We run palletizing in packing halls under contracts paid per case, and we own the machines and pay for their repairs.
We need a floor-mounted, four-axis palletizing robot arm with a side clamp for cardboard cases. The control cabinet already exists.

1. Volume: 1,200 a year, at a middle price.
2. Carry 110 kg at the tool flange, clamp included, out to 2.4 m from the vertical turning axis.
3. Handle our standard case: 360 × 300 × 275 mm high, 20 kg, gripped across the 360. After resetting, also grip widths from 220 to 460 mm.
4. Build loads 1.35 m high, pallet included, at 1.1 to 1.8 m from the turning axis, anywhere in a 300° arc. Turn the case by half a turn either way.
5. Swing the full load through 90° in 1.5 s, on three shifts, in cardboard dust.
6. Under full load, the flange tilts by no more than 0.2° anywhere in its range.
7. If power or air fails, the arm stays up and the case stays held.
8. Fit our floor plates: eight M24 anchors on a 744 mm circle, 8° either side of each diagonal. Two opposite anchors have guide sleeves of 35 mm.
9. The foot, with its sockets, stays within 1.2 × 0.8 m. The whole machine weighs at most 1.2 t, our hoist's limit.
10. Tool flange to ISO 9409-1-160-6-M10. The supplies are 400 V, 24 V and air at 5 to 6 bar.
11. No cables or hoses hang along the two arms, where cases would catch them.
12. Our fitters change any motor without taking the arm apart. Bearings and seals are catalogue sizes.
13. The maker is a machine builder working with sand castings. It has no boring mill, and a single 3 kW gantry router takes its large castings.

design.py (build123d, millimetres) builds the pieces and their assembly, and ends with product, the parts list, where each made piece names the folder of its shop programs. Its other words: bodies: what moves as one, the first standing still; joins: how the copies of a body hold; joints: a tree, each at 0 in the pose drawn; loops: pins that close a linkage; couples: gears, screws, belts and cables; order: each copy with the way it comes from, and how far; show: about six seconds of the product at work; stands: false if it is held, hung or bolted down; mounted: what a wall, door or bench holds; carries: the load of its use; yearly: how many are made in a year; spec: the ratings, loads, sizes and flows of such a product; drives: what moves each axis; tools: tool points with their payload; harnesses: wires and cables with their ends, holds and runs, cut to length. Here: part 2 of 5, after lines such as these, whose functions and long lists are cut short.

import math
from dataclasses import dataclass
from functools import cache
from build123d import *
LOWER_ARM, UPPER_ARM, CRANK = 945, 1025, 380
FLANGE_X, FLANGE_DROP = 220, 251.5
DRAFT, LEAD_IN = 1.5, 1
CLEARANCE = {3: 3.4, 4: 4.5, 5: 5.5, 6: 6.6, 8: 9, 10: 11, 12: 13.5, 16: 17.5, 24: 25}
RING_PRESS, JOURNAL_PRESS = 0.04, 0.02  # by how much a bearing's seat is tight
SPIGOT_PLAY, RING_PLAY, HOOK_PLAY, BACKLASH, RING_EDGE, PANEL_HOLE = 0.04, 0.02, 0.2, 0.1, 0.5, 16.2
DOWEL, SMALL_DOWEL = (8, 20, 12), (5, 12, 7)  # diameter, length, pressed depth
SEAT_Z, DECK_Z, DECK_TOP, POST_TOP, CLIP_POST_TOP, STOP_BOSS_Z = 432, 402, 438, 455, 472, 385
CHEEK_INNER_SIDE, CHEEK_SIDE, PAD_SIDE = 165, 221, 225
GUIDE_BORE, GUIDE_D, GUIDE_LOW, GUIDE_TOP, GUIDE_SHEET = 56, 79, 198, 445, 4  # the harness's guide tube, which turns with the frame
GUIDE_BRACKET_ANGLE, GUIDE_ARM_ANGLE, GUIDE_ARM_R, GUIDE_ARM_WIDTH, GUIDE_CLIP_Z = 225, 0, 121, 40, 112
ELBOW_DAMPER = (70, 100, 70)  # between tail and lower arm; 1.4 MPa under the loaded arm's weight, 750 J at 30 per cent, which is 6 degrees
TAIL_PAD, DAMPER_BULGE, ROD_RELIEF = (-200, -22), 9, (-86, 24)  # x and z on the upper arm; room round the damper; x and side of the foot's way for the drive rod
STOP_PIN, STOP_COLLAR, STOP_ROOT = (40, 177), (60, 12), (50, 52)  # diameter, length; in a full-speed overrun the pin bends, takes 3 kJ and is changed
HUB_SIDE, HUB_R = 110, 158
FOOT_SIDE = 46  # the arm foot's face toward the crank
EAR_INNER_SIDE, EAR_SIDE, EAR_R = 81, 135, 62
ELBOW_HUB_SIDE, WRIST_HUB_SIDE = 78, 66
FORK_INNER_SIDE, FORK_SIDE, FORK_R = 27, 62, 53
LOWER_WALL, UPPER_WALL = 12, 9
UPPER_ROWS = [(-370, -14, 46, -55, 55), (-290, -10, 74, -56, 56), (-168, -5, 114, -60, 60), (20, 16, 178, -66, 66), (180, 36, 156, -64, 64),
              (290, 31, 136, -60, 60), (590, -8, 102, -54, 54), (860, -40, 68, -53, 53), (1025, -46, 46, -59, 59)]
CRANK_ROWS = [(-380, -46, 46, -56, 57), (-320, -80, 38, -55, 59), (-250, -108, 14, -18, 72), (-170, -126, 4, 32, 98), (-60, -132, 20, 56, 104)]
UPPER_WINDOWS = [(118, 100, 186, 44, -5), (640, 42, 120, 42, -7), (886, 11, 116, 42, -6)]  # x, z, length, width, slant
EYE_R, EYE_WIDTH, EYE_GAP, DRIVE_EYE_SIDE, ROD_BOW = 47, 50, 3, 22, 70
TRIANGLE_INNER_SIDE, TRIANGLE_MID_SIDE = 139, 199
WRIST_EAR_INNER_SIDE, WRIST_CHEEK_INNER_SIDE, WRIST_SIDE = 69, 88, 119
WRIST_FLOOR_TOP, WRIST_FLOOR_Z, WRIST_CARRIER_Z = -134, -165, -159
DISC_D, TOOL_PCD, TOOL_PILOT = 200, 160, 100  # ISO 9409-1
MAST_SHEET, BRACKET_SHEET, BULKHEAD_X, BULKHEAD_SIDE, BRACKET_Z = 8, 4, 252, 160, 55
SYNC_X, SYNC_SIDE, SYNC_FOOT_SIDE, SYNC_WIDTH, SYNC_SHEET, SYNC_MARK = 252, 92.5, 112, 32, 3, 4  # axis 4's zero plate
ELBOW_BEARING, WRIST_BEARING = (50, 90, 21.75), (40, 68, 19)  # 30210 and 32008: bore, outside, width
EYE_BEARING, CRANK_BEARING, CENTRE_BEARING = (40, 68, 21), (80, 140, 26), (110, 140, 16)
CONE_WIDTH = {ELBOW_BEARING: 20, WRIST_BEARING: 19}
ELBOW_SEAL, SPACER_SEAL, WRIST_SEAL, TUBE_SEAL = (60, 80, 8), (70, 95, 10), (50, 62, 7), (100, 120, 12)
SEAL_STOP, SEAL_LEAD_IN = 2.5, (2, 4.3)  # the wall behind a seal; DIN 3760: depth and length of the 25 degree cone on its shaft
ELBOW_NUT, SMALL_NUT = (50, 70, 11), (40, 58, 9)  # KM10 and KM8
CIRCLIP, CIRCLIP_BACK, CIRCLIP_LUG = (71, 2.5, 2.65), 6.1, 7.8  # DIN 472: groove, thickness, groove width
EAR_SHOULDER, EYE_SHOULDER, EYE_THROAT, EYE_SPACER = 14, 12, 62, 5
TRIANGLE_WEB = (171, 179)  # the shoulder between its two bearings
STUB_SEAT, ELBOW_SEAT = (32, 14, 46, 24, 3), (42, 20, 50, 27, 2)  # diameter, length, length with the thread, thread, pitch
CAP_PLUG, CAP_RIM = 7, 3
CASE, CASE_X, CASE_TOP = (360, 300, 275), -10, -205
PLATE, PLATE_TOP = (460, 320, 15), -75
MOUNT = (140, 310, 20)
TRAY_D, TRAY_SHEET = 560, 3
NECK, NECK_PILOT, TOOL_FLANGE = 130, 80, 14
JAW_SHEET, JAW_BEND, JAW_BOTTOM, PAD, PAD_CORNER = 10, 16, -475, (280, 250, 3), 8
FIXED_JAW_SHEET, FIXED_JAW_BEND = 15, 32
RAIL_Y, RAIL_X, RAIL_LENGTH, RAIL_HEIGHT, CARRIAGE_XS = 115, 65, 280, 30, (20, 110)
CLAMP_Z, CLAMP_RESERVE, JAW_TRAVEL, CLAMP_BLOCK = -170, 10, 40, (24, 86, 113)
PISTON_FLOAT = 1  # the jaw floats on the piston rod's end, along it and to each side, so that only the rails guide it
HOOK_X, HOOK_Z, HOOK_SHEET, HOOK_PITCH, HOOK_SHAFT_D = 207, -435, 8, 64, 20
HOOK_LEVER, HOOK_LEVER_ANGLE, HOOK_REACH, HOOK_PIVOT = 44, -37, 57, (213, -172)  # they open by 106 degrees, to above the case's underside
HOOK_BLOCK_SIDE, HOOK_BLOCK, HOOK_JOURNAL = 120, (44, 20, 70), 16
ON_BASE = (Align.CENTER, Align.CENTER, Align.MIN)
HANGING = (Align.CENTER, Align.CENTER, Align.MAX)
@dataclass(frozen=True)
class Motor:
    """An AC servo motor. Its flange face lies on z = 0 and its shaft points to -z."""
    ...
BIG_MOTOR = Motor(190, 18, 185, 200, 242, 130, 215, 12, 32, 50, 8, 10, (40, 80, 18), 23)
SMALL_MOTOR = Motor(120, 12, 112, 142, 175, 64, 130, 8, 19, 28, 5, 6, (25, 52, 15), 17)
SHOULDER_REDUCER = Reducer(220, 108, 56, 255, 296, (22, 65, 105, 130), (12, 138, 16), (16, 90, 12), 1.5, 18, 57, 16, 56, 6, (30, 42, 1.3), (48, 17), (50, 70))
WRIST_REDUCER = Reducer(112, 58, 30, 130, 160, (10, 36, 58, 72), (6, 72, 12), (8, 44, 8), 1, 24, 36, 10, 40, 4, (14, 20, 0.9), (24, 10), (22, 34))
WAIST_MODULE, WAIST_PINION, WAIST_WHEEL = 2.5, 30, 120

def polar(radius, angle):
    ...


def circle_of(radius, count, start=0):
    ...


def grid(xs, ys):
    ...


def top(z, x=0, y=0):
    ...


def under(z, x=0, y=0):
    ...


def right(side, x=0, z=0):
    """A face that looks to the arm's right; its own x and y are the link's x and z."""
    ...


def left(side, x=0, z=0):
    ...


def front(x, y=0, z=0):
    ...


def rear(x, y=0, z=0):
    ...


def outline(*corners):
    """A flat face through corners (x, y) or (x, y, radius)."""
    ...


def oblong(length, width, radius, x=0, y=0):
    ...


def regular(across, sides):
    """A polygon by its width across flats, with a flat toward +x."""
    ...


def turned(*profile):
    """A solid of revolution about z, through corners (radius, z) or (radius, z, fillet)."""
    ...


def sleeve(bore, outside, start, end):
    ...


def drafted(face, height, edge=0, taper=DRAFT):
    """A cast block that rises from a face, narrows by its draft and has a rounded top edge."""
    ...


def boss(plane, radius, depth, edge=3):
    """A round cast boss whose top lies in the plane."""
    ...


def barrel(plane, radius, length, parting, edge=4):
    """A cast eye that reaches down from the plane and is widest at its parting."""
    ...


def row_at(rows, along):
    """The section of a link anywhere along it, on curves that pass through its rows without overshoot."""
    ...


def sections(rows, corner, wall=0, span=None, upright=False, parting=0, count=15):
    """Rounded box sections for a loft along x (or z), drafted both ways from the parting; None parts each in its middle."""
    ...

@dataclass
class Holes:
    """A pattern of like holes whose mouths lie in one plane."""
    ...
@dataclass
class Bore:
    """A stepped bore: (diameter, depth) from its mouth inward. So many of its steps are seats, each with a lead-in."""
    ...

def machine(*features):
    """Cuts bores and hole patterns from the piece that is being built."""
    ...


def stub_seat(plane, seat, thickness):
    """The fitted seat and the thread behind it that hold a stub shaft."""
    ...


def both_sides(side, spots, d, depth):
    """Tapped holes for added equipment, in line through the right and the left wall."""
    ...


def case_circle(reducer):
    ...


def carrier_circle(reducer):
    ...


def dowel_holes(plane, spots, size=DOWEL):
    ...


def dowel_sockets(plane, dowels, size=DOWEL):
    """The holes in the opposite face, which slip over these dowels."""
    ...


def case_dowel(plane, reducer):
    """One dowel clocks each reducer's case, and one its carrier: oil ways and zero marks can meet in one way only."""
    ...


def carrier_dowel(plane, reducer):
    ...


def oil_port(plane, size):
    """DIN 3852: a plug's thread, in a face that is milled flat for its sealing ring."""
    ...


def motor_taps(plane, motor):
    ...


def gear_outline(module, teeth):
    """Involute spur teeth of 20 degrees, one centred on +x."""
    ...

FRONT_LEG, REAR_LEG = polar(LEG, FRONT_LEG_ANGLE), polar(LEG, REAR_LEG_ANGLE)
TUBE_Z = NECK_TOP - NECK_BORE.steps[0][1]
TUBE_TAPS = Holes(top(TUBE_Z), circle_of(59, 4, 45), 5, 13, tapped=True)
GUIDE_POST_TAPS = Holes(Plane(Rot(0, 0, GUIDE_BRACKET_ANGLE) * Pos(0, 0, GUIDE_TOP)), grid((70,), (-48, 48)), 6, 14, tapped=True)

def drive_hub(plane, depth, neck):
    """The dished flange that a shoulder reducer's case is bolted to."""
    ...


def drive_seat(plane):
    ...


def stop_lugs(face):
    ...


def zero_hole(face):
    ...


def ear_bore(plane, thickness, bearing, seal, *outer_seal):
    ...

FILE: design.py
# ---------------------------------------------------------------- crank and upper arm: each ends in a fork for the drive rod
FORK_FACES = [face(FORK_SIDE, -CRANK) for face in (right, left)]
FORK_BORE = Bore(FORK_FACES[0], [(EYE_BEARING[0], 2 * FORK_SIDE)])
PIN_LOCK_TAP = Holes(FORK_FACES[0], [polar(28, 40)], 6, 14, tapped=True)
FORK_LAND, FORK_LAND_D = 3, 56  # the raised faces inside a fork
CRANK_FORK_ROOT = 10  # the fillet that leads each ear's load into the crank's offset
CRANK_DRIVE_SEAT = drive_seat(left(HUB_SIDE))
CRANK_TOOLING_HOLES = Holes(left(98), [(178, -24), (178, -98), (220, -92)], 9, 104, through=True)  # clamp it on the machine
CRANK_TOOLING_BOSSES = [Plane(CRANK_TOOLING_HOLES.places(-8)[-1]), Plane(CRANK_TOOLING_HOLES.places(-CRANK_TOOLING_HOLES.depth)[-1]).reverse()]  # level for the drill and the clamping screw


def fork_gap(low, high, root=0):
    """The room for the rod's swing; its floor runs through two corners (x, z) measured from the pin, and meets the ears in the root's radius."""
    with BuildPart() as gap:
        extrude(right(0, -CRANK) * outline((-85, -130), (low[0], -130), (*low, 20), (*high, 20), (high[0], 130), (-85, 130)), FORK_INNER_SIDE + FORK_LAND, both=True)
        if root:
            fillet(gap.faces().filter_by(Axis.Y).edges(), root)
        add([boss(face(-FORK_INNER_SIDE, -CRANK), FORK_LAND_D / 2, 8, 0) for face in (right, left)], mode=Mode.SUBTRACT)
    return gap.part


@cache
def crank_skin():
    journal, seat = (CRANK_BEARING[0] + JOURNAL_PRESS) / 2, CRANK_BEARING[2]
    with BuildPart() as skin:
        loft(sections(CRANK_ROWS, 14, parting=None, count=9))
        add(barrel(FORK_FACES[0], FORK_R, 2 * FORK_SIDE, FORK_SIDE))
        add(drive_hub(left(HUB_SIDE), 58, 100))
        add([boss(plane, 11, 24, 1) for plane in CRANK_TOOLING_BOSSES])
        for lug in stop_lugs(left):
            add(lug)
        add(right(-FOOT_SIDE) * turned((0, -10), (journal + 8, -10), (journal + 8, 0), (journal, 0), (journal, seat - LEAD_IN), (journal - LEAD_IN, seat), (0, seat)))
    return skin.part


@cache
def crank_gap():
    return fork_gap((70, -20), (160, 24), CRANK_FORK_ROOT)


@cache
def crank_window():  # cores out the heaviest section
    with BuildPart() as window:
        extrude(right(80) * oblong(90, 42, 20, -250, -46), -200)
    return window.part


@cache
def make_crank():
    with BuildPart() as crank:
        add(crank_skin())
        add([crank_gap(), crank_window()], mode=Mode.SUBTRACT)
        machine(*CRANK_DRIVE_SEAT, FORK_BORE, PIN_LOCK_TAP, CRANK_TOOLING_HOLES, zero_hole(left))
    return crank.part


ELBOW_WAY_SIDE, WRIST_WAY_SIDE = 28, 20  # the harness crosses both axes between the stub shafts
ELBOW_WAY_X, ELBOW_WAY_LENGTH, ELBOW_WAY_CORNER = 60, 280, 26  # its slot in the arm's floor has round ends, which carry the elbow's side loads
ELBOW_SEATS = [stub_seat(face(ELBOW_HUB_SIDE), ELBOW_SEAT, ELBOW_HUB_SIDE - ELBOW_WAY_SIDE) for face in (right, left)]
WRIST_SEATS = [stub_seat(face(WRIST_HUB_SIDE, UPPER_ARM), STUB_SEAT, WRIST_HUB_SIDE - WRIST_WAY_SIDE) for face in (right, left)]
UPPER_EQUIPMENT_TAPS = both_sides(62, [(270, 68), (270, 104), (765, 10), (765, 46), (-200, 45)], 8, 22)
UPPER_CLIP_TAPS = Holes(right(-13), [(190, 92), (640, 32), (846, 10)], 6, 14, tapped=True)
UPPER_CLIP_POSTS = (52, -40, -40)  # from each clip up to the roof, or down to the floor
HOSE_BOSS_TAPS = [Holes(under(round(row_at(UPPER_ROWS, x)[1]) - 8, x), [(0, 0)], 8, 20, tapped=True, through=True) for x in (340, 650, 735)]  # for an outside hose's clamps
LIFTING_SEATS = [Holes(face(57, -283, 30), [(0, 0)], 25, 14) for face in (right, left)]


@cache
def upper_arm_skin():
    with BuildPart() as skin:
        loft(sections(UPPER_ROWS, 15, count=21))
        add(barrel(FORK_FACES[0], FORK_R, 2 * FORK_SIDE, FORK_SIDE))
        add(barrel(right(WRIST_HUB_SIDE, UPPER_ARM), 51, 2 * WRIST_HUB_SIDE, WRIST_HUB_SIDE))
        web = [(-190, 8, 8), (0, -50, 44), (215, 62, 8), (0, 66, 200)]
        pad = [(TAIL_PAD[0] + x, TAIL_PAD[1] + z, 6) for x, z in ((-52, 26), (-40, 0), (40, 0), (52, 26))]
        for corners, side in ((web, ELBOW_HUB_SIDE - 6), (pad, ELBOW_DAMPER[1] / 2 + 4)):
            add(drafted(right(0) * outline(*corners), side, 5))
            add(drafted(left(0) * outline(*[(-x, z, r) for x, z, r in corners]), side, 5))
        add([boss(seat[0].plane, 38, 10, 2) for seat in ELBOW_SEATS])
        add([boss(plane, 13, 15, 2) for plane in (*[taps.plane for taps in HOSE_BOSS_TAPS], top(84, -285))])
    return skin.part


@cache
def upper_arm_room():
    with BuildPart() as room:
        loft(sections(UPPER_ROWS, 8, UPPER_WALL, (-235, 965), count=19))
        for face in (right, left):
            add(face(ELBOW_WAY_SIDE + 0.5) * turned((0, 0), (44, 0, 6), (50, 45), (0, 45)), mode=Mode.SUBTRACT)
        extrude(top(0, ELBOW_WAY_X) * oblong(ELBOW_WAY_LENGTH, 2 * ELBOW_WAY_SIDE, ELBOW_WAY_CORNER), 80, both=True)
        extrude(right(0, UPPER_ARM) * outline((-95, -80), (85, -80), (85, 62), (-24, 62), (-24, 30, 12), (-95, 30, 10)), WRIST_WAY_SIDE, both=True)
        for x, z, length, width, slant in UPPER_WINDOWS:
            extrude(right(0, x, z) * (Rot(0, 0, slant) * oblong(length, width, 17)), 90, both=True)
        for (x, z), reach in zip(UPPER_CLIP_TAPS.spots, UPPER_CLIP_POSTS):
            extrude(UPPER_CLIP_TAPS.plane * oblong(22, abs(reach) + 20, 8, x, z + reach / 2), -20, mode=Mode.SUBTRACT)
    return room.part


@cache
def tail_gap():
    return fork_gap((120, -10), (70, 60))


@cache
def make_upper_arm():
    with BuildPart() as arm:
        add(upper_arm_skin())
        add([upper_arm_room(), tail_gap()], mode=Mode.SUBTRACT)
        machine(*[seat[0] for seat in ELBOW_SEATS + WRIST_SEATS], FORK_BORE)
        machine(*[seat[1] for seat in ELBOW_SEATS + WRIST_SEATS], PIN_LOCK_TAP, *UPPER_EQUIPMENT_TAPS, UPPER_CLIP_TAPS, *HOSE_BOSS_TAPS, *LIFTING_SEATS)
    return arm.part


# ---------------------------------------------------------------- rods: each lies flat, along x from its first eye
def eye_bore(plane, width, seat, press=RING_PRESS):
    return Bore(plane, [(EYE_BEARING[1] - press, seat), (EYE_THROAT, width)])


def circlip_groove(bore):
    level = EYE_BEARING[2] - bore.steps[0][1]
    return bore.plane * sleeve(0, CIRCLIP[0], level, level + CIRCLIP[2])


DRIVE_ROD_BORES = [eye_bore(top(DRIVE_EYE_SIDE, x), 2 * DRIVE_EYE_SIDE, DRIVE_EYE_SIDE + EYE_BEARING[2] / 2) for x in (0, LOWER_ARM)]
LOWER_ROD_PRESS = 0.02  # an iron eye closes a ball bearing more than an aluminium one, and keeps its grip when warm
LOWER_ROD_BORES = [eye_bore(top(EYE_WIDTH / 2, x), EYE_WIDTH, EYE_WIDTH - EYE_SHOULDER, LOWER_ROD_PRESS) for x in (0, LOWER_ARM)]
UPPER_ROD_BORES = [eye_bore(plane, EYE_WIDTH, EYE_WIDTH - EYE_SHOULDER) for plane in (under(-EYE_WIDTH / 2), top(EYE_WIDTH / 2, UPPER_ARM))]
DRIVE_ROD_HOLES = Holes(top(19), [(70, 0), (LOWER_ARM - 70, 0)], 6.6, 38, through=True)  # clamp it on the machine
LOWER_ROD_HOLES = Holes(top(18), [(66, 28), (LOWER_ARM - 66, 28)], 6.6, 36, through=True)  # likewise
UPPER_ROD_HOLES = Holes(top(17), [(62, 0), (UPPER_ARM - 62, 0)], 6.6, 34, through=True)  # likewise


def straight_shank(length, depth):
    half = [(10, 38, 6), (95, depth / 2, 150), (length - 95, depth / 2, 150), (length - 10, 38, 6)]
    return half + [(x, -y, r) for x, y, r in half[::-1]]


def rod_skin(shank, thickness, bores, flute):
    """A cast rod with an eye at each end and a flute (x, y, length) along both sides."""
    with BuildPart() as skin:
        for face, way in ((top, 1), (under, -1)):
            add(drafted(face(0) * outline(*[(x, way * y, r) for x, y, r in shank]), thickness / 2, 4, taper=3))
        for bore in bores:
            width = bore.steps[-1][1]
            add(barrel(bore.plane, EYE_R, width, width / 2, 3))
        x, y, length = flute
        for plane in (under(thickness / 2 + 1, x, y), top(-thickness / 2 - 1, x, y)):
            add(drafted(plane * oblong(length, 22, 10), 7, 3, taper=20), mode=Mode.SUBTRACT)
    return skin.part


@cache
def drive_rod_skin():
    return rod_skin(straight_shank(LOWER_ARM, 48), 38, DRIVE_ROD_BORES, (LOWER_ARM / 2, 0, 760))


@cache
def lower_rod_skin():
    back, belly = ROD_BOW + 22, ROD_BOW - 22
    shank = [(0, 34, 6), (175, back, 400), (LOWER_ARM - 175, back, 400), (LOWER_ARM, 34, 6), (LOWER_ARM - 10, -26, 6), (LOWER_ARM - 165, belly, 350), (165, belly, 350), (10, -26, 6)]
    return rod_skin(shank, 36, LOWER_ROD_BORES, (LOWER_ARM / 2, ROD_BOW, 480))


@cache
def upper_rod_skin():
    return rod_skin(straight_shank(UPPER_ARM, 42), 34, UPPER_ROD_BORES, (UPPER_ARM / 2, 0, 880))


def bored_rod(skin, bores, holes):
    with BuildPart() as rod:
        add(skin)
        machine(*bores, holes)
        add([circlip_groove(bore) for bore in bores], mode=Mode.SUBTRACT)
    return rod.part


@cache
def make_drive_rod():
    return bored_rod(drive_rod_skin(), DRIVE_ROD_BORES, DRIVE_ROD_HOLES)


@cache
def make_lower_levelling_rod():
    return bored_rod(lower_rod_skin(), LOWER_ROD_BORES, LOWER_ROD_HOLES)


@cache
def make_upper_levelling_rod():
    return bored_rod(upper_rod_skin(), UPPER_ROD_BORES, UPPER_ROD_HOLES)


# ---------------------------------------------------------------- triangle: it lies flat about the elbow axis, z is the distance from the arm's middle
UPPER_ROD_SIDE = WRIST_SIDE + EYE_GAP + EYE_WIDTH / 2
LOWER_ROD_SIDE = PAD_SIDE + EYE_GAP + EYE_WIDTH / 2
STUB_BOSS = 46
TRIANGLE_FRONT_SIDE = UPPER_ROD_SIDE + EYE_WIDTH / 2 + EYE_GAP
TRIANGLE_BORES = [Bore(top(PAD_SIDE), [(ELBOW_BEARING[1] - RING_PRESS, PAD_SIDE - TRIANGLE_WEB[1]), (78, PAD_SIDE - TRIANGLE_WEB[0] + 1)]),
                  Bore(under(TRIANGLE_INNER_SIDE), [SPACER_SEAL[1:], (ELBOW_BEARING[1] - RING_PRESS, TRIANGLE_WEB[0] - TRIANGLE_INNER_SIDE)], 2)]
TRIANGLE_REAR_SEAT = stub_seat(top(PAD_SIDE, *REAR_LEG), STUB_SEAT, STUB_BOSS)
TRIANGLE_FRONT_SEAT = stub_seat(under(TRIANGLE_FRONT_SIDE, *FRONT_LEG), STUB_SEAT, STUB_BOSS)
TRIANGLE_HALF = 17
TRIANGLE_TOOLING_HOLES = Holes(top(TRIANGLE_MID_SIDE + TRIANGLE_HALF), [(-202, 118), (172, 164), (-72, 42)], 8, 2 * TRIANGLE_HALF,
                               through=True, reamed=True)  # fitted screws locate and clamp it on the machine


@cache
def triangle_skin():
    with BuildPart() as skin:
        rim = [(0, -22, 20), (FRONT_LEG[0] + 54, FRONT_LEG[1] + 24, 16), (REAR_LEG[0] - 60, REAR_LEG[1] + 11, 16)]
        window = [(-78, 60, 14), (46, 60, 14), (177, 169, 9), (-203, 125, 7)]
        for face, way in ((top, 1), (under, -1)):
            add(drafted(face(TRIANGLE_MID_SIDE) * outline(*[(x, way * y, r) for x, y, r in rim]), TRIANGLE_HALF, 5, taper=4))
        for face, way in ((top, 1), (under, -1)):
            add(drafted(face(TRIANGLE_MID_SIDE) * outline(*[(x, way * y, r) for x, y, r in window]), TRIANGLE_HALF + 1, taper=-6), mode=Mode.SUBTRACT)
        slant = math.degrees(math.atan2(FRONT_LEG[1] - REAR_LEG[1], FRONT_LEG[0] - REAR_LEG[0]))
        tie = Pos((FRONT_LEG[0] + REAR_LEG[0]) / 2, (FRONT_LEG[1] + REAR_LEG[1]) / 2, TRIANGLE_MID_SIDE) * Rot(0, 0, slant)
        add(tie * drafted(under(TRIANGLE_HALF + 1) * oblong(390, 13, 6), 6, 2, taper=15), mode=Mode.SUBTRACT)  # the flute in the tie
        add(barrel(top(PAD_SIDE), 56, PAD_SIDE - TRIANGLE_INNER_SIDE, PAD_SIDE - TRIANGLE_MID_SIDE))
        add(barrel(TRIANGLE_REAR_SEAT[0].plane, 46, STUB_BOSS, PAD_SIDE - TRIANGLE_MID_SIDE))
        add(barrel(TRIANGLE_FRONT_SEAT[0].plane, 41, STUB_BOSS, TRIANGLE_MID_SIDE - TRIANGLE_FRONT_SIDE))
    return skin.part


@cache
def make_triangle():
    with BuildPart() as triangle:
        add(triangle_skin())
        machine(TRIANGLE_BORES[0], TRIANGLE_REAR_SEAT[0], TRIANGLE_FRONT_SEAT[0])
        machine(TRIANGLE_BORES[1], TRIANGLE_REAR_SEAT[1], TRIANGLE_FRONT_SEAT[1], TRIANGLE_TOOLING_HOLES)
    return triangle.part


# ---------------------------------------------------------------- wrist housing: the wrist pivot is its origin
WRIST_BORES = [ear_bore(face(WRIST_SIDE), WRIST_SIDE - WRIST_EAR_INNER_SIDE, WRIST_BEARING, WRIST_SEAL) for face in (right, left)]
HORN_SEAT = stub_seat(right(WRIST_SIDE, *FRONT_LEG), STUB_SEAT, STUB_BOSS)
MOTOR_4_SEAT = Plane(Pos(FLANGE_X, 0, WRIST_FLOOR_TOP) * Rot(0, 0, 180))
MOTOR_4_BORE = Bore(MOTOR_4_SEAT, [(SMALL_MOTOR.pilot, 6), (40, WRIST_FLOOR_TOP - WRIST_CARRIER_Z + 1)])
MOTOR_4_TAPS = motor_taps(MOTOR_4_SEAT, SMALL_MOTOR)
WRIST_RECESS = Bore(under(WRIST_FLOOR_Z, FLANGE_X), [(WRIST_REDUCER.carrier, WRIST_CARRIER_Z - WRIST_FLOOR_Z)])
WRIST_CARRIER_HOLES = Holes(MOTOR_4_SEAT, carrier_circle(WRIST_REDUCER), CLEARANCE[8], WRIST_FLOOR_TOP - WRIST_CARRIER_Z, through=True, counterbore=(17, 10))
CARRIER_WASHER = (8.4, 16, 1.6)  # ISO 7089, 300 HV; 22 kN a screw press the casting with 160 MPa and hold 1160 N m by friction
WRIST_DOWEL = carrier_dowel(under(WRIST_CARRIER_Z, FLANGE_X), WRIST_REDUCER)
WRIST_PORT = oil_port(front(FLANGE_X + 96, 0, -149), 12)
WRIST_OIL_WAY = Holes(WRIST_PORT.plane, [(0, 0)], 8, 79)
BRACKET_TAPS = Holes(right(WRIST_SIDE, 205, BRACKET_Z), [(0, -22), (0, 22)], 8, 18, tapped=True)
WRIST_EQUIPMENT_TAPS = both_sides(WRIST_SIDE - 4, [(70, -75), (115, -112)], 8, WRIST_SIDE - 4 - WRIST_CHEEK_INNER_SIDE)
WRIST_FLOOR_TAPS = Holes(top(WRIST_FLOOR_TOP - 3), grid((122, 296), (-66, 66)), 8, WRIST_FLOOR_TOP - WRIST_FLOOR_Z - 6, tapped=True, through=True)
WRIST_CLIP_TAP = Holes(rear(88, 18, -118), [(0, 0)], 6, 13, tapped=True)
SYNC_TAPS = Holes(under(WRIST_FLOOR_Z, SYNC_X, 9 - SYNC_FOOT_SIDE), [(-8, 0), (8, 0)], 5, 15, tapped=True)
WRIST_CHEEK_FOOT = [(-38, 22, 20), (-38, -36, 20), (72, -162, 20), (275, -162, 8)]
RIGHT_WRIST_CHEEK = [*WRIST_CHEEK_FOOT, (275, -128, 10), (246, -85, 60), (262, 200, 10), (200, 205, 10), (140, 2, 70), (60, -4, 50), (20, 30, 10)]
LEFT_WRIST_CHEEK = [*WRIST_CHEEK_FOOT, (275, -122, 10), (170, -118, 60), (30, 36, 20)]
WRIST_BEADS = [[(36, 12, 4), (59, -7, 53), (142, -1, 73), (192, 168, 4), (214, 162, 4), (160, -23, 96), (51, -31, 76), (21, -5, 4)],
               [(76, -159, 4), (272, -159, 6), (272, -129, 8), (252, -99, 4), (244, -104, 4), (250, -141, 8), (60, -141, 4)]]  # along the right cheek's throat and its foot


@cache
def wrist_skin():
    thick = WRIST_SIDE - 4 - WRIST_CHEEK_INNER_SIDE
    with BuildPart() as skin:
        add(drafted(right(WRIST_CHEEK_INNER_SIDE) * outline(*RIGHT_WRIST_CHEEK), thick, 6))
        add(drafted(left(WRIST_CHEEK_INNER_SIDE) * outline(*[(-x, z, r) for x, z, r in LEFT_WRIST_CHEEK]), thick, 6))
        add([drafted(right(WRIST_SIDE - 11) * outline(*bead), 10, 3) for bead in WRIST_BEADS])
        nose = WRIST_PORT.plane.origin.X
        floor = outline((92, -96), (nose, -96, 30), (nose, 96, 30), (92, 96))
        extrude(WRIST_FLOOR_TAPS.plane * floor, -WRIST_FLOOR_TAPS.depth + 0.5)
        add(drafted(MOTOR_4_SEAT.offset(-5) * oblong(122, 122, 14), 5))
        add(boss(WRIST_RECESS.plane, 72, 8, 1))
        add(drafted(SYNC_TAPS.plane.offset(-8) * oblong(SYNC_WIDTH + 4, 20, 4), 8))
        extrude(WRIST_CLIP_TAP.plane * oblong(26, 52, 8, 0, -14), -22)
        add([boss(bore.plane, 53, WRIST_SIDE - WRIST_EAR_INNER_SIDE) for bore in WRIST_BORES])
        add(boss(HORN_SEAT[0].plane, 42, STUB_BOSS))
        add(drafted(BRACKET_TAPS.plane.offset(-8) * oblong(44, 80, 10), 8, taper=5))
    return skin.part


@cache
def make_wrist_housing():
    with BuildPart() as housing:
        add(wrist_skin())
        machine(*WRIST_BORES, HORN_SEAT[0], MOTOR_4_BORE, MOTOR_4_TAPS, WRIST_CARRIER_HOLES, WRIST_PORT)
        machine(HORN_SEAT[1], WRIST_RECESS, WRIST_OIL_WAY, BRACKET_TAPS, *WRIST_EQUIPMENT_TAPS, WRIST_FLOOR_TAPS, WRIST_CLIP_TAP, SYNC_TAPS)
        machine(WRIST_DOWEL)
    return housing.part


# ================================================================ turned pieces
STUB_RELIEF, NUT_PITCH, STUB_PLAY = 5, 1.5, 0.03
STUB_COLLAR = EYE_GAP + EYE_SHOULDER
STUB_REACH = STUB_COLLAR + EYE_BEARING[2] + EYE_SPACER  # from the shoulder to the nut, which the spacer keeps off the circlip's lugs
CONE_SET_BACK = ELBOW_BEARING[2] - CONE_WIDTH[ELBOW_BEARING]
ELBOW_BEARING_SIDE = EAR_INNER_SIDE + EAR_SHOULDER
ELBOW_REACH = ELBOW_BEARING_SIDE + ELBOW_BEARING[2] - ELBOW_HUB_SIDE
TRIANGLE_REACH = TRIANGLE_WEB[1] + ELBOW_BEARING[2] - ELBOW_HUB_SIDE
ELBOW_SPACER = TRIANGLE_WEB[0] - 2 * ELBOW_BEARING[2] - ELBOW_BEARING_SIDE
CONE_SPACER = TRIANGLE_WEB[1] - TRIANGLE_WEB[0] + 2 * CONE_SET_BACK  # faced to suit each triangle, it sets that pair's preload
FORK_SPACER = FORK_INNER_SIDE - EYE_BEARING[2] / 2 - 0.05
PIN_HEAD = (70, 4)
TUBE_FLANGE, TUBE_BORE, TUBE_SPIGOT, TUBE_TOP = (132, 6), 88, 20, SEAT_Z + 6 - TUBE_Z


@dataclass(frozen=True)
class Stub:
    """A shaft that is screwed into its link up to the shoulder at z = 0, with thread-locking compound."""
    seat: tuple
    collar: tuple  # diameter, length; a seal runs on it
    d: float
    reach: float
    nut: float
    key: tuple  # its socket: across flats, depth

    @property
    def tip(self):
        return -self.seat[2]

    @property
    def end(self):
        return self.reach + self.nut + 2

    def tail(self):
        thread, seat, step = self.seat[3] / 2, (self.seat[0] - STUB_PLAY) / 2, -self.seat[1]
        return [(thread - 2, self.tip), (thread, self.tip + 2), (thread, step), (seat - LEAD_IN, step), (seat, step + LEAD_IN), (seat, 0), (self.collar[0] / 2, 0)]

    def nose(self):
        radius, track, step = self.d / 2, self.collar[0] / 2, self.collar[1]
        return [(track, step - SEAL_LEAD_IN[1]), (track - SEAL_LEAD_IN[0], step), (radius, step), (radius, self.end - LEAD_IN), (radius - LEAD_IN, self.end)]

    def socket_pilot(self):
        return self.key[0] + 0.5, self.key[1] + 4

    def reliefs(self):
        """Diameter, start and end of the groove behind each thread."""
        _, length, _, size, pitch = self.seat
        return [(size - 1.5 * pitch, -length - STUB_RELIEF, -length), (self.d - 2.4, self.reach - 4, self.reach - 0.5)]


SMALL_STUB = Stub(STUB_SEAT, (WRIST_SEAL[0], STUB_COLLAR), EYE_BEARING[0], STUB_REACH, SMALL_NUT[2], (14, 12))
WRIST_SHIM, WRIST_BEARING_SIDE = (40, 50, 1), WRIST_EAR_INNER_SIDE + EAR_SHOULDER  # DIN 988; the two shims are picked to centre the wrist and to set its preload
WRIST_STUB = Stub(STUB_SEAT, (WRIST_SEAL[0], WRIST_BEARING_SIDE - WRIST_SHIM[2] - WRIST_HUB_SIDE), WRIST_BEARING[0],
                  WRIST_BEARING_SIDE + WRIST_BEARING[2] - WRIST_HUB_SIDE, SMALL_NUT[2], SMALL_STUB.key)  # its nut clamps cone and shim solid on the collar
ELBOW_COLLAR, ELBOW_KEY = ELBOW_BEARING_SIDE - ELBOW_HUB_SIDE, (22, 16)  # tightened to 780 N m, the collar stays seated up to 1.7 kN m of bending
ELBOW_STUB = Stub(ELBOW_SEAT, (ELBOW_SEAL[0], ELBOW_COLLAR), ELBOW_BEARING[0], ELBOW_REACH, ELBOW_NUT[2], ELBOW_KEY)  # its nut sets the elbow's preload
TRIANGLE_STUB = Stub(ELBOW_SEAT, (ELBOW_SEAL[0], ELBOW_COLLAR + CONE_SET_BACK), ELBOW_BEARING[0], TRIANGLE_REACH, ELBOW_NUT[2], ELBOW_KEY)  # its nut clamps cones and spacers solid


def stub_shaft(stub):
    with BuildPart() as shaft:
        revolve(Plane.XZ * outline((0, stub.tip), *stub.tail(), *stub.nose(), (0, stub.end)))
        add([sleeve(d, stub.d + 2, start, end) for d, start, end in stub.reliefs()], mode=Mode.SUBTRACT)
        extrude(top(stub.end) * (Rot(0, 0, 30) * regular(stub.key[0], 6)), -stub.key[1], mode=Mode.SUBTRACT)
        machine(Holes(top(stub.end), [(0, 0)], *stub.socket_pilot()))
    return shaft.part


@cache
def make_stub_shaft():
    return stub_shaft(SMALL_STUB)


@cache
def make_wrist_shaft():
    return stub_shaft(WRIST_STUB)


@cache
def make_elbow_shaft():
    return stub_shaft(ELBOW_STUB)


@cache
def make_triangle_shaft():
    return stub_shaft(TRIANGLE_STUB)


STOP_ROOT_R, STOP_PIN_R = (STOP_ROOT[0] - STUB_PLAY) / 2, STOP_PIN[0] / 2
STOP_TAIL = [(STOP_ROOT_R - LEAD_IN, -STOP_ROOT[1]), (STOP_ROOT_R, LEAD_IN - STOP_ROOT[1]), (STOP_ROOT_R, 0), (STOP_COLLAR[0] / 2, 0)]
STOP_NOSE = [(STOP_COLLAR[0] / 2, STOP_COLLAR[1]), (STOP_PIN_R, 2 * STOP_COLLAR[1]), (STOP_PIN_R, STOP_PIN[1] - LEAD_IN), (STOP_PIN_R - LEAD_IN, STOP_PIN[1])]
STOP_PIN_TAP = Holes(under(-STOP_ROOT[1]), [(0, 0)], 12, 22, tapped=True)


@cache
def make_stop_pin():
    with BuildPart() as pin:
        revolve(Plane.XZ * outline((0, -STOP_ROOT[1]), *STOP_TAIL, *STOP_NOSE, (0, STOP_PIN[1])))
        machine(STOP_PIN_TAP)
    return pin.part


FORK_PIN_D = EYE_BEARING[0] + JOURNAL_PRESS  # drawn into ears, spacers and inner ring by its puller thread
PULLER_TAPS = [Holes(plane, [(0, 0)], 16, 20, tapped=True) for plane in (top(PIN_HEAD[1]), under(-2 * FORK_SIDE))]
PIN_LOCK_HOLE = Holes(top(PIN_HEAD[1]), PIN_LOCK_TAP.spots, CLEARANCE[6], PIN_HEAD[1], through=True)


@cache
def make_fork_pin():
    with BuildPart() as pin:
        Cylinder(FORK_PIN_D / 2, 2 * FORK_SIDE, align=HANGING)
        Cylinder(PIN_HEAD[0] / 2, PIN_HEAD[1], align=ON_BASE)
        rims = pin.edges().filter_by(GeomType.CIRCLE).sort_by(Axis.Z)
        chamfer([rims[0], rims[-1]], LEAD_IN)
        machine(*PULLER_TAPS, PIN_LOCK_HOLE)
    return pin.part


SPACERS = {"eye": (EYE_BEARING[0] + 0.2, 50, EYE_SPACER), "fork": (EYE_BEARING[0], 50, FORK_SPACER),
           "elbow": (ELBOW_BEARING[0] + 0.1, SPACER_SEAL[0], ELBOW_SPACER), "cone": (ELBOW_BEARING[0] + 0.1, 58, CONE_SPACER)}  # bore, outside, length


def ring(bore, outside, length, edge=RING_EDGE):
    with BuildPart() as part:
        Cylinder(outside / 2, length, align=ON_BASE)
        Hole(bore / 2)
        chamfer(part.edges().filter_by(GeomType.CIRCLE), edge)
    return part.part


@cache
def make_eye_spacer():
    return ring(*SPACERS["eye"])


@cache
def make_fork_spacer():
    return ring(*SPACERS["fork"])


@cache
def make_elbow_spacer():
    return ring(*SPACERS["elbow"])


@cache
def make_cone_spacer():
    return ring(*SPACERS["cone"])


CAPS = {"eye": (EYE_BEARING[1], 84), "elbow": (ELBOW_BEARING[1], 102)}  # seat, rim
CAP_WALL, CAP_CENTRE = 3, (6, 1)


def cap_profile(seat, rim):
    plug = (seat + RING_PRESS) / 2
    return [(plug - 0.5, -CAP_PLUG), (plug, 1.5 - CAP_PLUG), (plug, 0), (rim / 2, 0), (rim / 2, CAP_RIM - 1.5), (rim / 2 - 0.5, CAP_RIM - 1),
            (seat / 2 - CAP_WALL, CAP_RIM - 1), (seat / 2 - CAP_WALL - 1, CAP_RIM)]


def pivot_cap(seat, rim):
    with BuildPart() as cap:
        revolve(Plane.XZ * outline((0, -CAP_PLUG), *cap_profile(seat, rim), (0, CAP_RIM)))
        Cylinder(seat / 2 - CAP_WALL, CAP_PLUG, align=HANGING, mode=Mode.SUBTRACT)
        machine(Holes(top(CAP_RIM), [(0, 0)], *CAP_CENTRE))
    return cap.part


@cache
def make_eye_cap():
    return pivot_cap(*CAPS["eye"])


@cache
def make_elbow_cap():
    return pivot_cap(*CAPS["elbow"])


TUBE_HOLES = Holes(top(TUBE_FLANGE[1]), TUBE_TAPS.spots, CLEARANCE[5], TUBE_FLANGE[1], through=True)
TUBE_MOUTH, TUBE_R = 3, (TUBE_SEAL[0] - SPIGOT_PLAY) / 2
TUBE_OUTSIDE = [(TUBE_R - LEAD_IN, -TUBE_SPIGOT), (TUBE_R, LEAD_IN - TUBE_SPIGOT), (TUBE_R, 0), (TUBE_FLANGE[0] / 2, 0),
                (TUBE_FLANGE[0] / 2, TUBE_FLANGE[1]), (TUBE_R, TUBE_FLANGE[1]), (TUBE_R, TUBE_TOP - 4), (TUBE_R - 1.5, TUBE_TOP)]

@cache
def make_cable_tube():
    inner = TUBE_BORE / 2
    with BuildPart() as tube:
        revolve(Plane.XZ * outline((inner + TUBE_MOUTH, -TUBE_SPIGOT), *TUBE_OUTSIDE, (inner + TUBE_MOUTH, TUBE_TOP), (inner, TUBE_TOP - TUBE_MOUTH), (inner, TUBE_MOUTH - TUBE_SPIGOT)))
        add(cord_groove(TUBE_SEAL[0], -TUBE_SPIGOT / 2), mode=Mode.SUBTRACT)
        machine(TUBE_HOLES)
    return tube.part


GUIDE_SCREW_R, GUIDE_SCREW_STEP = 35, 50  # the screws stand on the side away from the harness's bend
GUIDE_TOP_TAPS = Holes(GUIDE_POST_TAPS.plane, [polar(GUIDE_SCREW_R, k * GUIDE_SCREW_STEP) for k in (-1, 0, 1)], 5, 14, tapped=True)
GUIDE_LOW_TAPS = Holes(Plane(Rot(0, 0, GUIDE_ARM_ANGLE) * under(GUIDE_LOW).location), [polar(GUIDE_SCREW_R, -k * GUIDE_SCREW_STEP) for k in range(3)], 5, 14, tapped=True)


@cache
def make_guide_tube():  # it runs in the cable tube's two bushes
    with BuildPart() as tube:
        revolve(Plane.XZ * outline((GUIDE_BORE / 2, GUIDE_LOW, TUBE_MOUTH), (GUIDE_D / 2, GUIDE_LOW), (GUIDE_D / 2, GUIDE_TOP), (GUIDE_BORE / 2, GUIDE_TOP, TUBE_MOUTH)))
        machine(GUIDE_TOP_TAPS, GUIDE_LOW_TAPS)
    return tube.part


@dataclass(frozen=True)
class Pinion:
    """A motor's pinion, drawn from the motor's flange face downward."""
    motor: Motor
    module: float
    teeth: int
    hub: float
    neck: float
    levels: tuple  # hub start, hub end, teeth start, teeth end

    @property
    def keyway_to(self):
        return self.motor.shaft / 2 + 3.3

    @property
    def keyway_end(self):
        return self.motor.shaft_length - 4

    def bore(self):
        start, end = self.levels[0], self.levels[3]
        return Bore(top(-start), [(self.motor.shaft, self.motor.shaft_length - start), (CLEARANCE[self.motor.shaft_screw], end - start)])


WAIST_PINION_SIZES = Pinion(BIG_MOTOR, WAIST_MODULE, WAIST_PINION, 56, 56, (8, 20, 36, 64))
SHOULDER_PINION_SIZES = Pinion(BIG_MOTOR, SHOULDER_REDUCER.module, SHOULDER_REDUCER.sun, 50, 22.5, (8, 58, 151, 171))
WRIST_PINION_SIZES = Pinion(SMALL_MOTOR, WRIST_REDUCER.module, WRIST_REDUCER.sun, 32, 20.5, (7, 34, 84, 96))


def pinion(sizes):
    start, hub_end, teeth_start, end = sizes.levels
    motor = sizes.motor
    with BuildPart() as part:
        add([sleeve(0, sizes.hub, -hub_end, -start), sleeve(0, sizes.neck, -teeth_start, -hub_end)])
        extrude(top(-end) * gear_outline(sizes.module, sizes.teeth), end - teeth_start)
        machine(sizes.bore())
        with Locations((0, 0, -sizes.keyway_end)):
            Box(sizes.keyway_to, motor.key, sizes.keyway_end, align=(Align.MIN, Align.CENTER, Align.MIN), mode=Mode.SUBTRACT)
    return part.part


@cache
def make_waist_pinion():
    return pinion(WAIST_PINION_SIZES)


@cache
def make_shoulder_pinion():
    return pinion(SHOULDER_PINION_SIZES)


@cache
def make_wrist_pinion():
    return pinion(WRIST_PINION_SIZES)


# The turning disc and the clamp are drawn from the tool face, z = 0.
DISC_THICK = FLANGE_DROP + WRIST_CARRIER_Z - WRIST_REDUCER.levels[2]
DISC_RECESS = Bore(top(DISC_THICK), [(WRIST_REDUCER.body, 15), (25, 20)])
DISC_PILOT = Bore(under(0), [(TOOL_PILOT, 7)])  # ISO 9409-1
DISC_CASE_TAPS = Holes(top(DISC_THICK), case_circle(WRIST_REDUCER), 6, 16, tapped=True)
DISC_TOOL_TAPS = Holes(under(0), circle_of(TOOL_PCD / 2, 6, 30), 10, 20, tapped=True)  # ISO 9409-1
DISC_DRAIN = Holes(under(DISC_PILOT.steps[0][1]), [(-24, 0)], 10, DISC_THICK - DISC_PILOT.steps[0][1] - DISC_RECESS.steps[0][1], tapped=True, through=True, fine=1)
DISC_PLUG = (8, 1)  # length, and how far it lies under the pilot's floor
DISC_DOWEL = Holes(under(0), [(TOOL_PCD / 2, 0)], 10, 12, reamed=True)  # ISO 9409-1
DISC_CASE_DOWEL = case_dowel(top(DISC_THICK), WRIST_REDUCER)
SYNC_ANGLE = math.degrees(math.atan2(-SYNC_SIDE - SYNC_SHEET / 2, SYNC_X - FLANGE_X))
DISC_ZERO_MARK = Holes(Plane(Rot(0, 0, SYNC_ANGLE) * front(DISC_D / 2, 0, DISC_THICK - 5).location), [(0, 0)], SYNC_MARK, 5)  # under the zero plate's notch


@cache
def make_turning_disc():
    with BuildPart() as disc:
        Cylinder(DISC_D / 2, DISC_THICK, align=ON_BASE)
        chamfer(disc.edges().filter_by(GeomType.CIRCLE), LEAD_IN)
        machine(DISC_RECESS, DISC_PILOT, DISC_CASE_TAPS, DISC_TOOL_TAPS, DISC_DOWEL, DISC_DRAIN, DISC_CASE_DOWEL, DISC_ZERO_MARK)
    return disc.part


NECK_TOOL_HOLES = Holes(under(-TOOL_FLANGE), DISC_TOOL_TAPS.spots, CLEARANCE[10], TOOL_FLANGE, through=True)
NECK_DOWEL = Holes(under(-TOOL_FLANGE), DISC_DOWEL.spots, 10, TOOL_FLANGE, through=True, reamed=True)
MOUNT_TOP = PLATE_TOP + MOUNT[2]
NECK_TAPS = Holes(under(MOUNT_TOP), circle_of(52, 6), 10, 24, tapped=True)
NECK_FOOT_DOWEL = dowel_holes(under(MOUNT_TOP), [(0, 52)])
NECK_HOLLOW, NECK_SPIGOT = 70, 5
UPPER_PILOT_R, LOWER_PILOT_R = (TOOL_PILOT - SPIGOT_PLAY) / 2, (NECK_PILOT - SPIGOT_PLAY) / 2
NECK_OUTSIDE = [(UPPER_PILOT_R - LEAD_IN, NECK_SPIGOT), (UPPER_PILOT_R, NECK_SPIGOT - LEAD_IN), (UPPER_PILOT_R, 0),
                (DISC_D / 2 - RING_EDGE, 0), (DISC_D / 2, -RING_EDGE), (DISC_D / 2, RING_EDGE - TOOL_FLANGE), (DISC_D / 2 - RING_EDGE, -TOOL_FLANGE), (NECK / 2, -TOOL_FLANGE),
                (NECK / 2, MOUNT_TOP), (LOWER_PILOT_R, MOUNT_TOP), (LOWER_PILOT_R, MOUNT_TOP - NECK_SPIGOT + LEAD_IN), (LOWER_PILOT_R - LEAD_IN, MOUNT_TOP - NECK_SPIGOT)]


@cache
def make_tool_neck():
    with BuildPart() as neck:
        revolve(Plane.XZ * outline((NECK_HOLLOW / 2, NECK_SPIGOT), *NECK_OUTSIDE, (NECK_HOLLOW / 2, MOUNT_TOP - NECK_SPIGOT)))
        machine(NECK_TOOL_HOLES, NECK_DOWEL, NECK_TAPS, NECK_FOOT_DOWEL)
    return neck.part


# ================================================================ clamp
PLATE_Z = PLATE_TOP - PLATE[2]
TRAY_TOP = PLATE_TOP + TRAY_SHEET
SLIDE_Z = PLATE_Z - RAIL_HEIGHT
JAW_X = CASE_X + CASE[0] / 2 + PAD[2] + JAW_SHEET  # the outer faces of the two jaws
FIXED_JAW_X = CASE_X - CASE[0] / 2 - PAD[2] - FIXED_JAW_SHEET
JAW_HEEL, FIXED_JAW_TOE = -15, 12
PAD_Z = JAW_BOTTOM + 6 + PAD[1] / 2
FIXED_JAW_TAB, FIXED_JAW_NOTCH, FIXED_JAW_SHOULDER = (51, 91), CASE_TOP - 6, CASE_TOP + 20  # set for narrow cases, the tabs pass between sensor and carriages
CYLINDER_SIDE, CYLINDER_BODY, CYLINDER_CAP, CYLINDER_NOSE, CYLINDER_COLLAR = 65, 156, 33, 37, 40  # ISO 15552, 50 x 50
CYLINDER_BOLTS = grid((-23.25, 23.25), (-23.25, 23.25))  # ISO 15552
PISTON_WASHER = (17, 30, 3)  # ISO 7089
PISTON_SPACER = (16.5, 21, JAW_SHEET + PISTON_FLOAT)  # the rod's nut clamps it solid; the jaw lies between its collar and the washer
PISTON_COLLAR, PISTON_SPACER_EDGE = (30, 3), 0.2
PISTON_SHOULDER_X = JAW_X - PISTON_SPACER[2] - PISTON_COLLAR[1]
CYLINDER_X = PISTON_SHOULDER_X - CYLINDER_NOSE - CLAMP_RESERVE
BLOCK_X = CYLINDER_X - CYLINDER_BODY
HOOK_YS = [HOOK_PITCH * (k - 1.5) for k in range(4)]
LEVER_Y = HOOK_YS[1]
LEVER_PIN = polar(HOOK_LEVER, HOOK_LEVER_ANGLE)
VALVES, VALVES_AT = (60, 120, 42), (-185, 80)

PLATE_EDGE = oblong(*PLATE[:2], 20)
PLATE_MOUNT_TAPS = Holes(top(PLATE_TOP), grid((-50, 50), (-138, 138)), 12, PLATE[2], tapped=True, through=True)  # the clamp comes off whole by these four screws
PLATE_DOWELS = dowel_holes(top(PLATE_TOP), grid((15,), (-138, 138)))
PLATE_DRIFT_HOLES = Holes(top(PLATE_TOP), PLATE_DOWELS.spots, 5, PLATE[2], through=True)  # each pin seats on the step, and is driven out from below
RAIL_TAPS = Holes(under(PLATE_Z, RAIL_X), grid(range(-120, 121, 60), (-RAIL_Y, RAIL_Y)), 5, PLATE[2], tapped=True, through=True)
WIDTH_TAP_SIDE = 68
WIDTH_TAPS = Holes(under(PLATE_Z), grid(range(-165, 76, 40), (-WIDTH_TAP_SIDE, WIDTH_TAP_SIDE)), 10, PLATE[2], tapped=True, through=True)  # with the jaw's own holes, for cases 200 to 510 wide
PLATE_BLOCK_TAPS = Holes(under(PLATE_Z), grid((BLOCK_X - 78, BLOCK_X - 44), (-30, 30)), 8, PLATE[2], tapped=True, through=True)
TRAY_TAPS = Holes(top(PLATE_TOP), grid((-200, 190), (-150, 150)), 6, PLATE[2], tapped=True, through=True)
VALVE_TAPS = Holes(top(PLATE_TOP, *VALVES_AT), [(-22, -48), (-22, 48)], 5, PLATE[2], tapped=True, through=True)
HOSE_CLIP_TAPS = Holes(top(PLATE_TOP), [(-150, -140), (190, 72), (-100, -60)], 6, PLATE[2], tapped=True, through=True)
SENSOR_TAP = Holes(top(PLATE_TOP), [(105, -43)], 12, PLATE[2], tapped=True, through=True, fine=1)  # over the narrowest case too
TUBE_WAY = Bore(top(PLATE_TOP, -172, 116), [(40, PLATE[2])])
PLATE_HOLES = [PLATE_MOUNT_TAPS, PLATE_DRIFT_HOLES, PLATE_DOWELS, RAIL_TAPS, WIDTH_TAPS, PLATE_BLOCK_TAPS, TRAY_TAPS, VALVE_TAPS, HOSE_CLIP_TAPS, SENSOR_TAP]

MOUNT_CORNER = 16
MOUNT_BORE = Bore(top(MOUNT_TOP), [(NECK_PILOT, MOUNT[2])])
MOUNT_NECK_HOLES = Holes(under(PLATE_TOP), NECK_TAPS.spots, CLEARANCE[10], MOUNT[2], through=True, counterbore=(18, 11))
MOUNT_CLAMP_HOLES = Holes(top(MOUNT_TOP), PLATE_MOUNT_TAPS.spots, CLEARANCE[12], MOUNT[2], through=True)
MOUNT_HOLES = [MOUNT_NECK_HOLES, MOUNT_CLAMP_HOLES, dowel_sockets(top(MOUNT_TOP), NECK_FOOT_DOWEL), dowel_sockets(under(PLATE_TOP), PLATE_DOWELS)]


@cache
def make_mounting_plate():
    with BuildPart() as plate:
        extrude(top(PLATE_TOP) * oblong(*MOUNT[:2], MOUNT_CORNER), MOUNT[2])
        machine(MOUNT_BORE, *MOUNT_HOLES)
    return plate.part


@cache
def make_clamp_plate():
    with BuildPart() as plate:
        extrude(top(PLATE_Z) * PLATE_EDGE, PLATE[2])
        machine(TUBE_WAY, *PLATE_HOLES)
        drill_point = turned((0, 0), (DOWEL[0] / 2, 0), (0, -0.3 * DOWEL[0]))  # it forms the step under each pin
        add([place * drill_point for place in PLATE_DOWELS.places(-PLATE_DOWELS.depth)], mode=Mode.SUBTRACT)
    return plate.part


@cache
def make_hose_tray():
    with BuildPart() as tray:
        with BuildSketch():
            Circle(TRAY_D / 2)
            add(oblong(MOUNT[0] + 2, MOUNT[1] + 2, MOUNT_CORNER + 1), mode=Mode.SUBTRACT)
            for taps in (TRAY_TAPS, VALVE_TAPS, HOSE_CLIP_TAPS, SENSOR_TAP):
                with Locations([tuple(place.position)[:2] for place in taps.places()]):
                    Circle(CLEARANCE[taps.d] / 2, mode=Mode.SUBTRACT)
            with Locations(tuple(TUBE_WAY.plane.origin)[:2]):
                Circle(TUBE_WAY.steps[0][0] / 2, mode=Mode.SUBTRACT)
        extrude(amount=TRAY_SHEET)
    return tray.part


def angle_section(corner, level_end, upright_end, sheet, bend):
    """A sheet bent square, by its outer corner and the far ends of its level and its upright leg."""
    x, y = corner
    inner_x, inner_y = x + math.copysign(sheet, level_end - x), y + math.copysign(sheet, upright_end - y)
    return outline((x, y, bend + sheet), (level_end, y), (level_end, inner_y), (inner_x, inner_y, bend), (inner_x, upright_end), (x, upright_end))


CARRIAGE_SPOTS = grid((-18, 18), (-16, 16))
JAW_SLIDE_HOLES = Holes(under(SLIDE_Z - JAW_SHEET), [(x + i, y + j) for x, y in grid(CARRIAGE_XS, (-RAIL_Y, RAIL_Y)) for i, j in CARRIAGE_SPOTS], CLEARANCE[5], JAW_SHEET, through=True)
JAW_ROD_HOLE = Holes(front(JAW_X, 0, CLAMP_Z), [(0, 0)], PISTON_SPACER[1] + 2 * PISTON_FLOAT, JAW_SHEET, through=True)
JAW_BLOCK_TAPS = Holes(front(JAW_X, 0, HOOK_Z), grid((-HOOK_BLOCK_SIDE, HOOK_BLOCK_SIDE), (-24, 24)), 8, JAW_SHEET, tapped=True, through=True)
JAW_FOOT_TAPS = Holes(front(JAW_X, LEVER_Y, HOOK_PIVOT[1]), [(0, -22), (0, 22)], 6, JAW_SHEET, tapped=True, through=True)
JAW_HOLES = [JAW_SLIDE_HOLES, JAW_ROD_HOLE, JAW_BLOCK_TAPS, JAW_FOOT_TAPS]
JAW_SIGHT = oblong(70, 18, 8, SENSOR_TAP.spots[0][0] - (JAW_TRAVEL - CLAMP_RESERVE) / 2, SENSOR_TAP.spots[0][1])  # the sensor looks through here
JAW_KEY_HOLES = Holes(top(SLIDE_Z), grid((40,), (-WIDTH_TAP_SIDE, WIDTH_TAP_SIDE)), 22, JAW_SHEET, through=True)  # they slide under the fixed jaw's screws for narrow cases
JAW_WASHER = (10.5, 20, 2)  # ISO 7089
FIXED_JAW_HOLES = Holes(under(PLATE_Z - FIXED_JAW_SHEET), WIDTH_TAPS.spots[2:10], CLEARANCE[10], FIXED_JAW_SHEET, through=True)


@cache
def make_moving_jaw():
    with BuildPart() as jaw:
        extrude(right(0) * angle_section((JAW_X, SLIDE_Z), JAW_HEEL, JAW_BOTTOM, JAW_SHEET, JAW_BEND), CASE[1] / 2, both=True)
        extrude(top(SLIDE_Z) * JAW_SIGHT, -JAW_SHEET, mode=Mode.SUBTRACT)
        machine(*JAW_HOLES, JAW_KEY_HOLES)
    return jaw.part


@cache
def make_piston_spacer():
    (bore, outside, length), (collar, thick) = PISTON_SPACER, PISTON_COLLAR
    with BuildPart() as spacer:
        Cylinder(outside / 2, length, align=ON_BASE)
        Cylinder(collar / 2, thick, align=HANGING)
        Hole(bore / 2)
        faces = spacer.faces().sort_by(Axis.Z)
        chamfer(faces[0].edges() + faces[-1].edges(), PISTON_SPACER_EDGE)
    return spacer.part


def fixed_jaw_edge(tab_end):
    """The fixed jaw seen from the front: two tabs that straddle the cylinder."""
    inner, outer = FIXED_JAW_TAB
    half = [(CASE[1] / 2, JAW_BOTTOM, 10), (CASE[1] / 2, FIXED_JAW_NOTCH, 10), (outer, FIXED_JAW_SHOULDER, 10), (outer, tab_end, 0), (inner, tab_end, 0), (inner, FIXED_JAW_NOTCH, 10)]
    return outline(*half, *[(-y, z, r) for y, z, r in half[::-1]])


@cache
def make_fixed_jaw():
    with BuildPart() as jaw:
        extrude(right(0) * angle_section((FIXED_JAW_X, PLATE_Z), FIXED_JAW_TOE, JAW_BOTTOM - 1, FIXED_JAW_SHEET, FIXED_JAW_BEND), CASE[1], both=True)
        extrude(front(FIXED_JAW_X - 1) * fixed_jaw_edge(PLATE_TOP), PLATE[0], mode=Mode.INTERSECT)
        machine(FIXED_JAW_HOLES)
    return jaw.part


BRACKET_FOOT, BRACKET_FOOT_THICK, BRACKET_STEP = 90, 24, (32, 7)
BLOCK_BORE = Bore(front(BLOCK_X, 0, CLAMP_Z), [(CYLINDER_COLLAR + 0.1, 5)])
BLOCK_CYLINDER_HOLES = Holes(rear(BLOCK_X - CLAMP_BLOCK[0], 0, CLAMP_Z), CYLINDER_BOLTS, CLEARANCE[8], CLAMP_BLOCK[0], through=True)
BLOCK_FOOT_HOLES = Holes(under(PLATE_Z - BRACKET_FOOT_THICK), PLATE_BLOCK_TAPS.spots, CLEARANCE[8], BRACKET_FOOT_THICK, through=True)
BLOCK_SECTION = [(BLOCK_X, PLATE_Z - BRACKET_STEP[1], 2), (BLOCK_X - BRACKET_STEP[0], PLATE_Z - BRACKET_STEP[1], 2), (BLOCK_X - BRACKET_STEP[0], PLATE_Z, 1), (BLOCK_X - BRACKET_FOOT, PLATE_Z, 1),
                 (BLOCK_X - BRACKET_FOOT, PLATE_Z - BRACKET_FOOT_THICK, 2), (BLOCK_X - CLAMP_BLOCK[0], PLATE_Z - BRACKET_FOOT_THICK, 8),
                 (BLOCK_X - CLAMP_BLOCK[0], PLATE_Z - CLAMP_BLOCK[2], 2), (BLOCK_X, PLATE_Z - CLAMP_BLOCK[2], 2)]


@cache
def make_cylinder_bracket():
    with BuildPart() as bracket:
        extrude(right(0) * outline(*BLOCK_SECTION), CLAMP_BLOCK[1] / 2, both=True)
        machine(BLOCK_BORE, BLOCK_CYLINDER_HOLES, BLOCK_FOOT_HOLES)
    return bracket.part


@cache
def make_jaw_pad():
    with BuildPart() as pad:
        extrude(oblong(*PAD[:2], PAD_CORNER), PAD[2])
    return pad.part


HOOK_TOE = CASE_TOP - CASE[2] - HOOK_Z - 1
HOOK_CLAW = [(-18, 18, 14), (-18, HOOK_TOE, 4), (-HOOK_REACH, HOOK_TOE, 2), (-HOOK_REACH, HOOK_TOE - 6, 2), (-10, HOOK_TOE - 15, 20), (18, -30, 20)]
CLEVIS_PIN, FOOT_PIN = (10, 20), (8, 26)  # ISO 8140 and ISO 6432


def hook(edge, holes):
    with BuildPart() as part:
        with BuildSketch():
            add(outline(*edge))
            for x, y, d in holes:
                with Locations((x, y)):
                    Circle(d / 2, mode=Mode.SUBTRACT)
        extrude(amount=HOOK_SHEET)
    return part.part


@cache
def make_hook():
    return hook([*HOOK_CLAW, (18, 18, 14)], [(0, 0, HOOK_SHAFT_D + 0.3)])


@cache
def make_lever_hook():
    x, y = LEVER_PIN
    return hook([*HOOK_CLAW[:-1], (x + 12, y - 11, 10), (x + 12, y + 12, 10), (18, y + 12, 6), (18, 18, 14)], [(0, 0, HOOK_SHAFT_D + 0.3), (x, y, CLEVIS_PIN[0] + 0.3)])
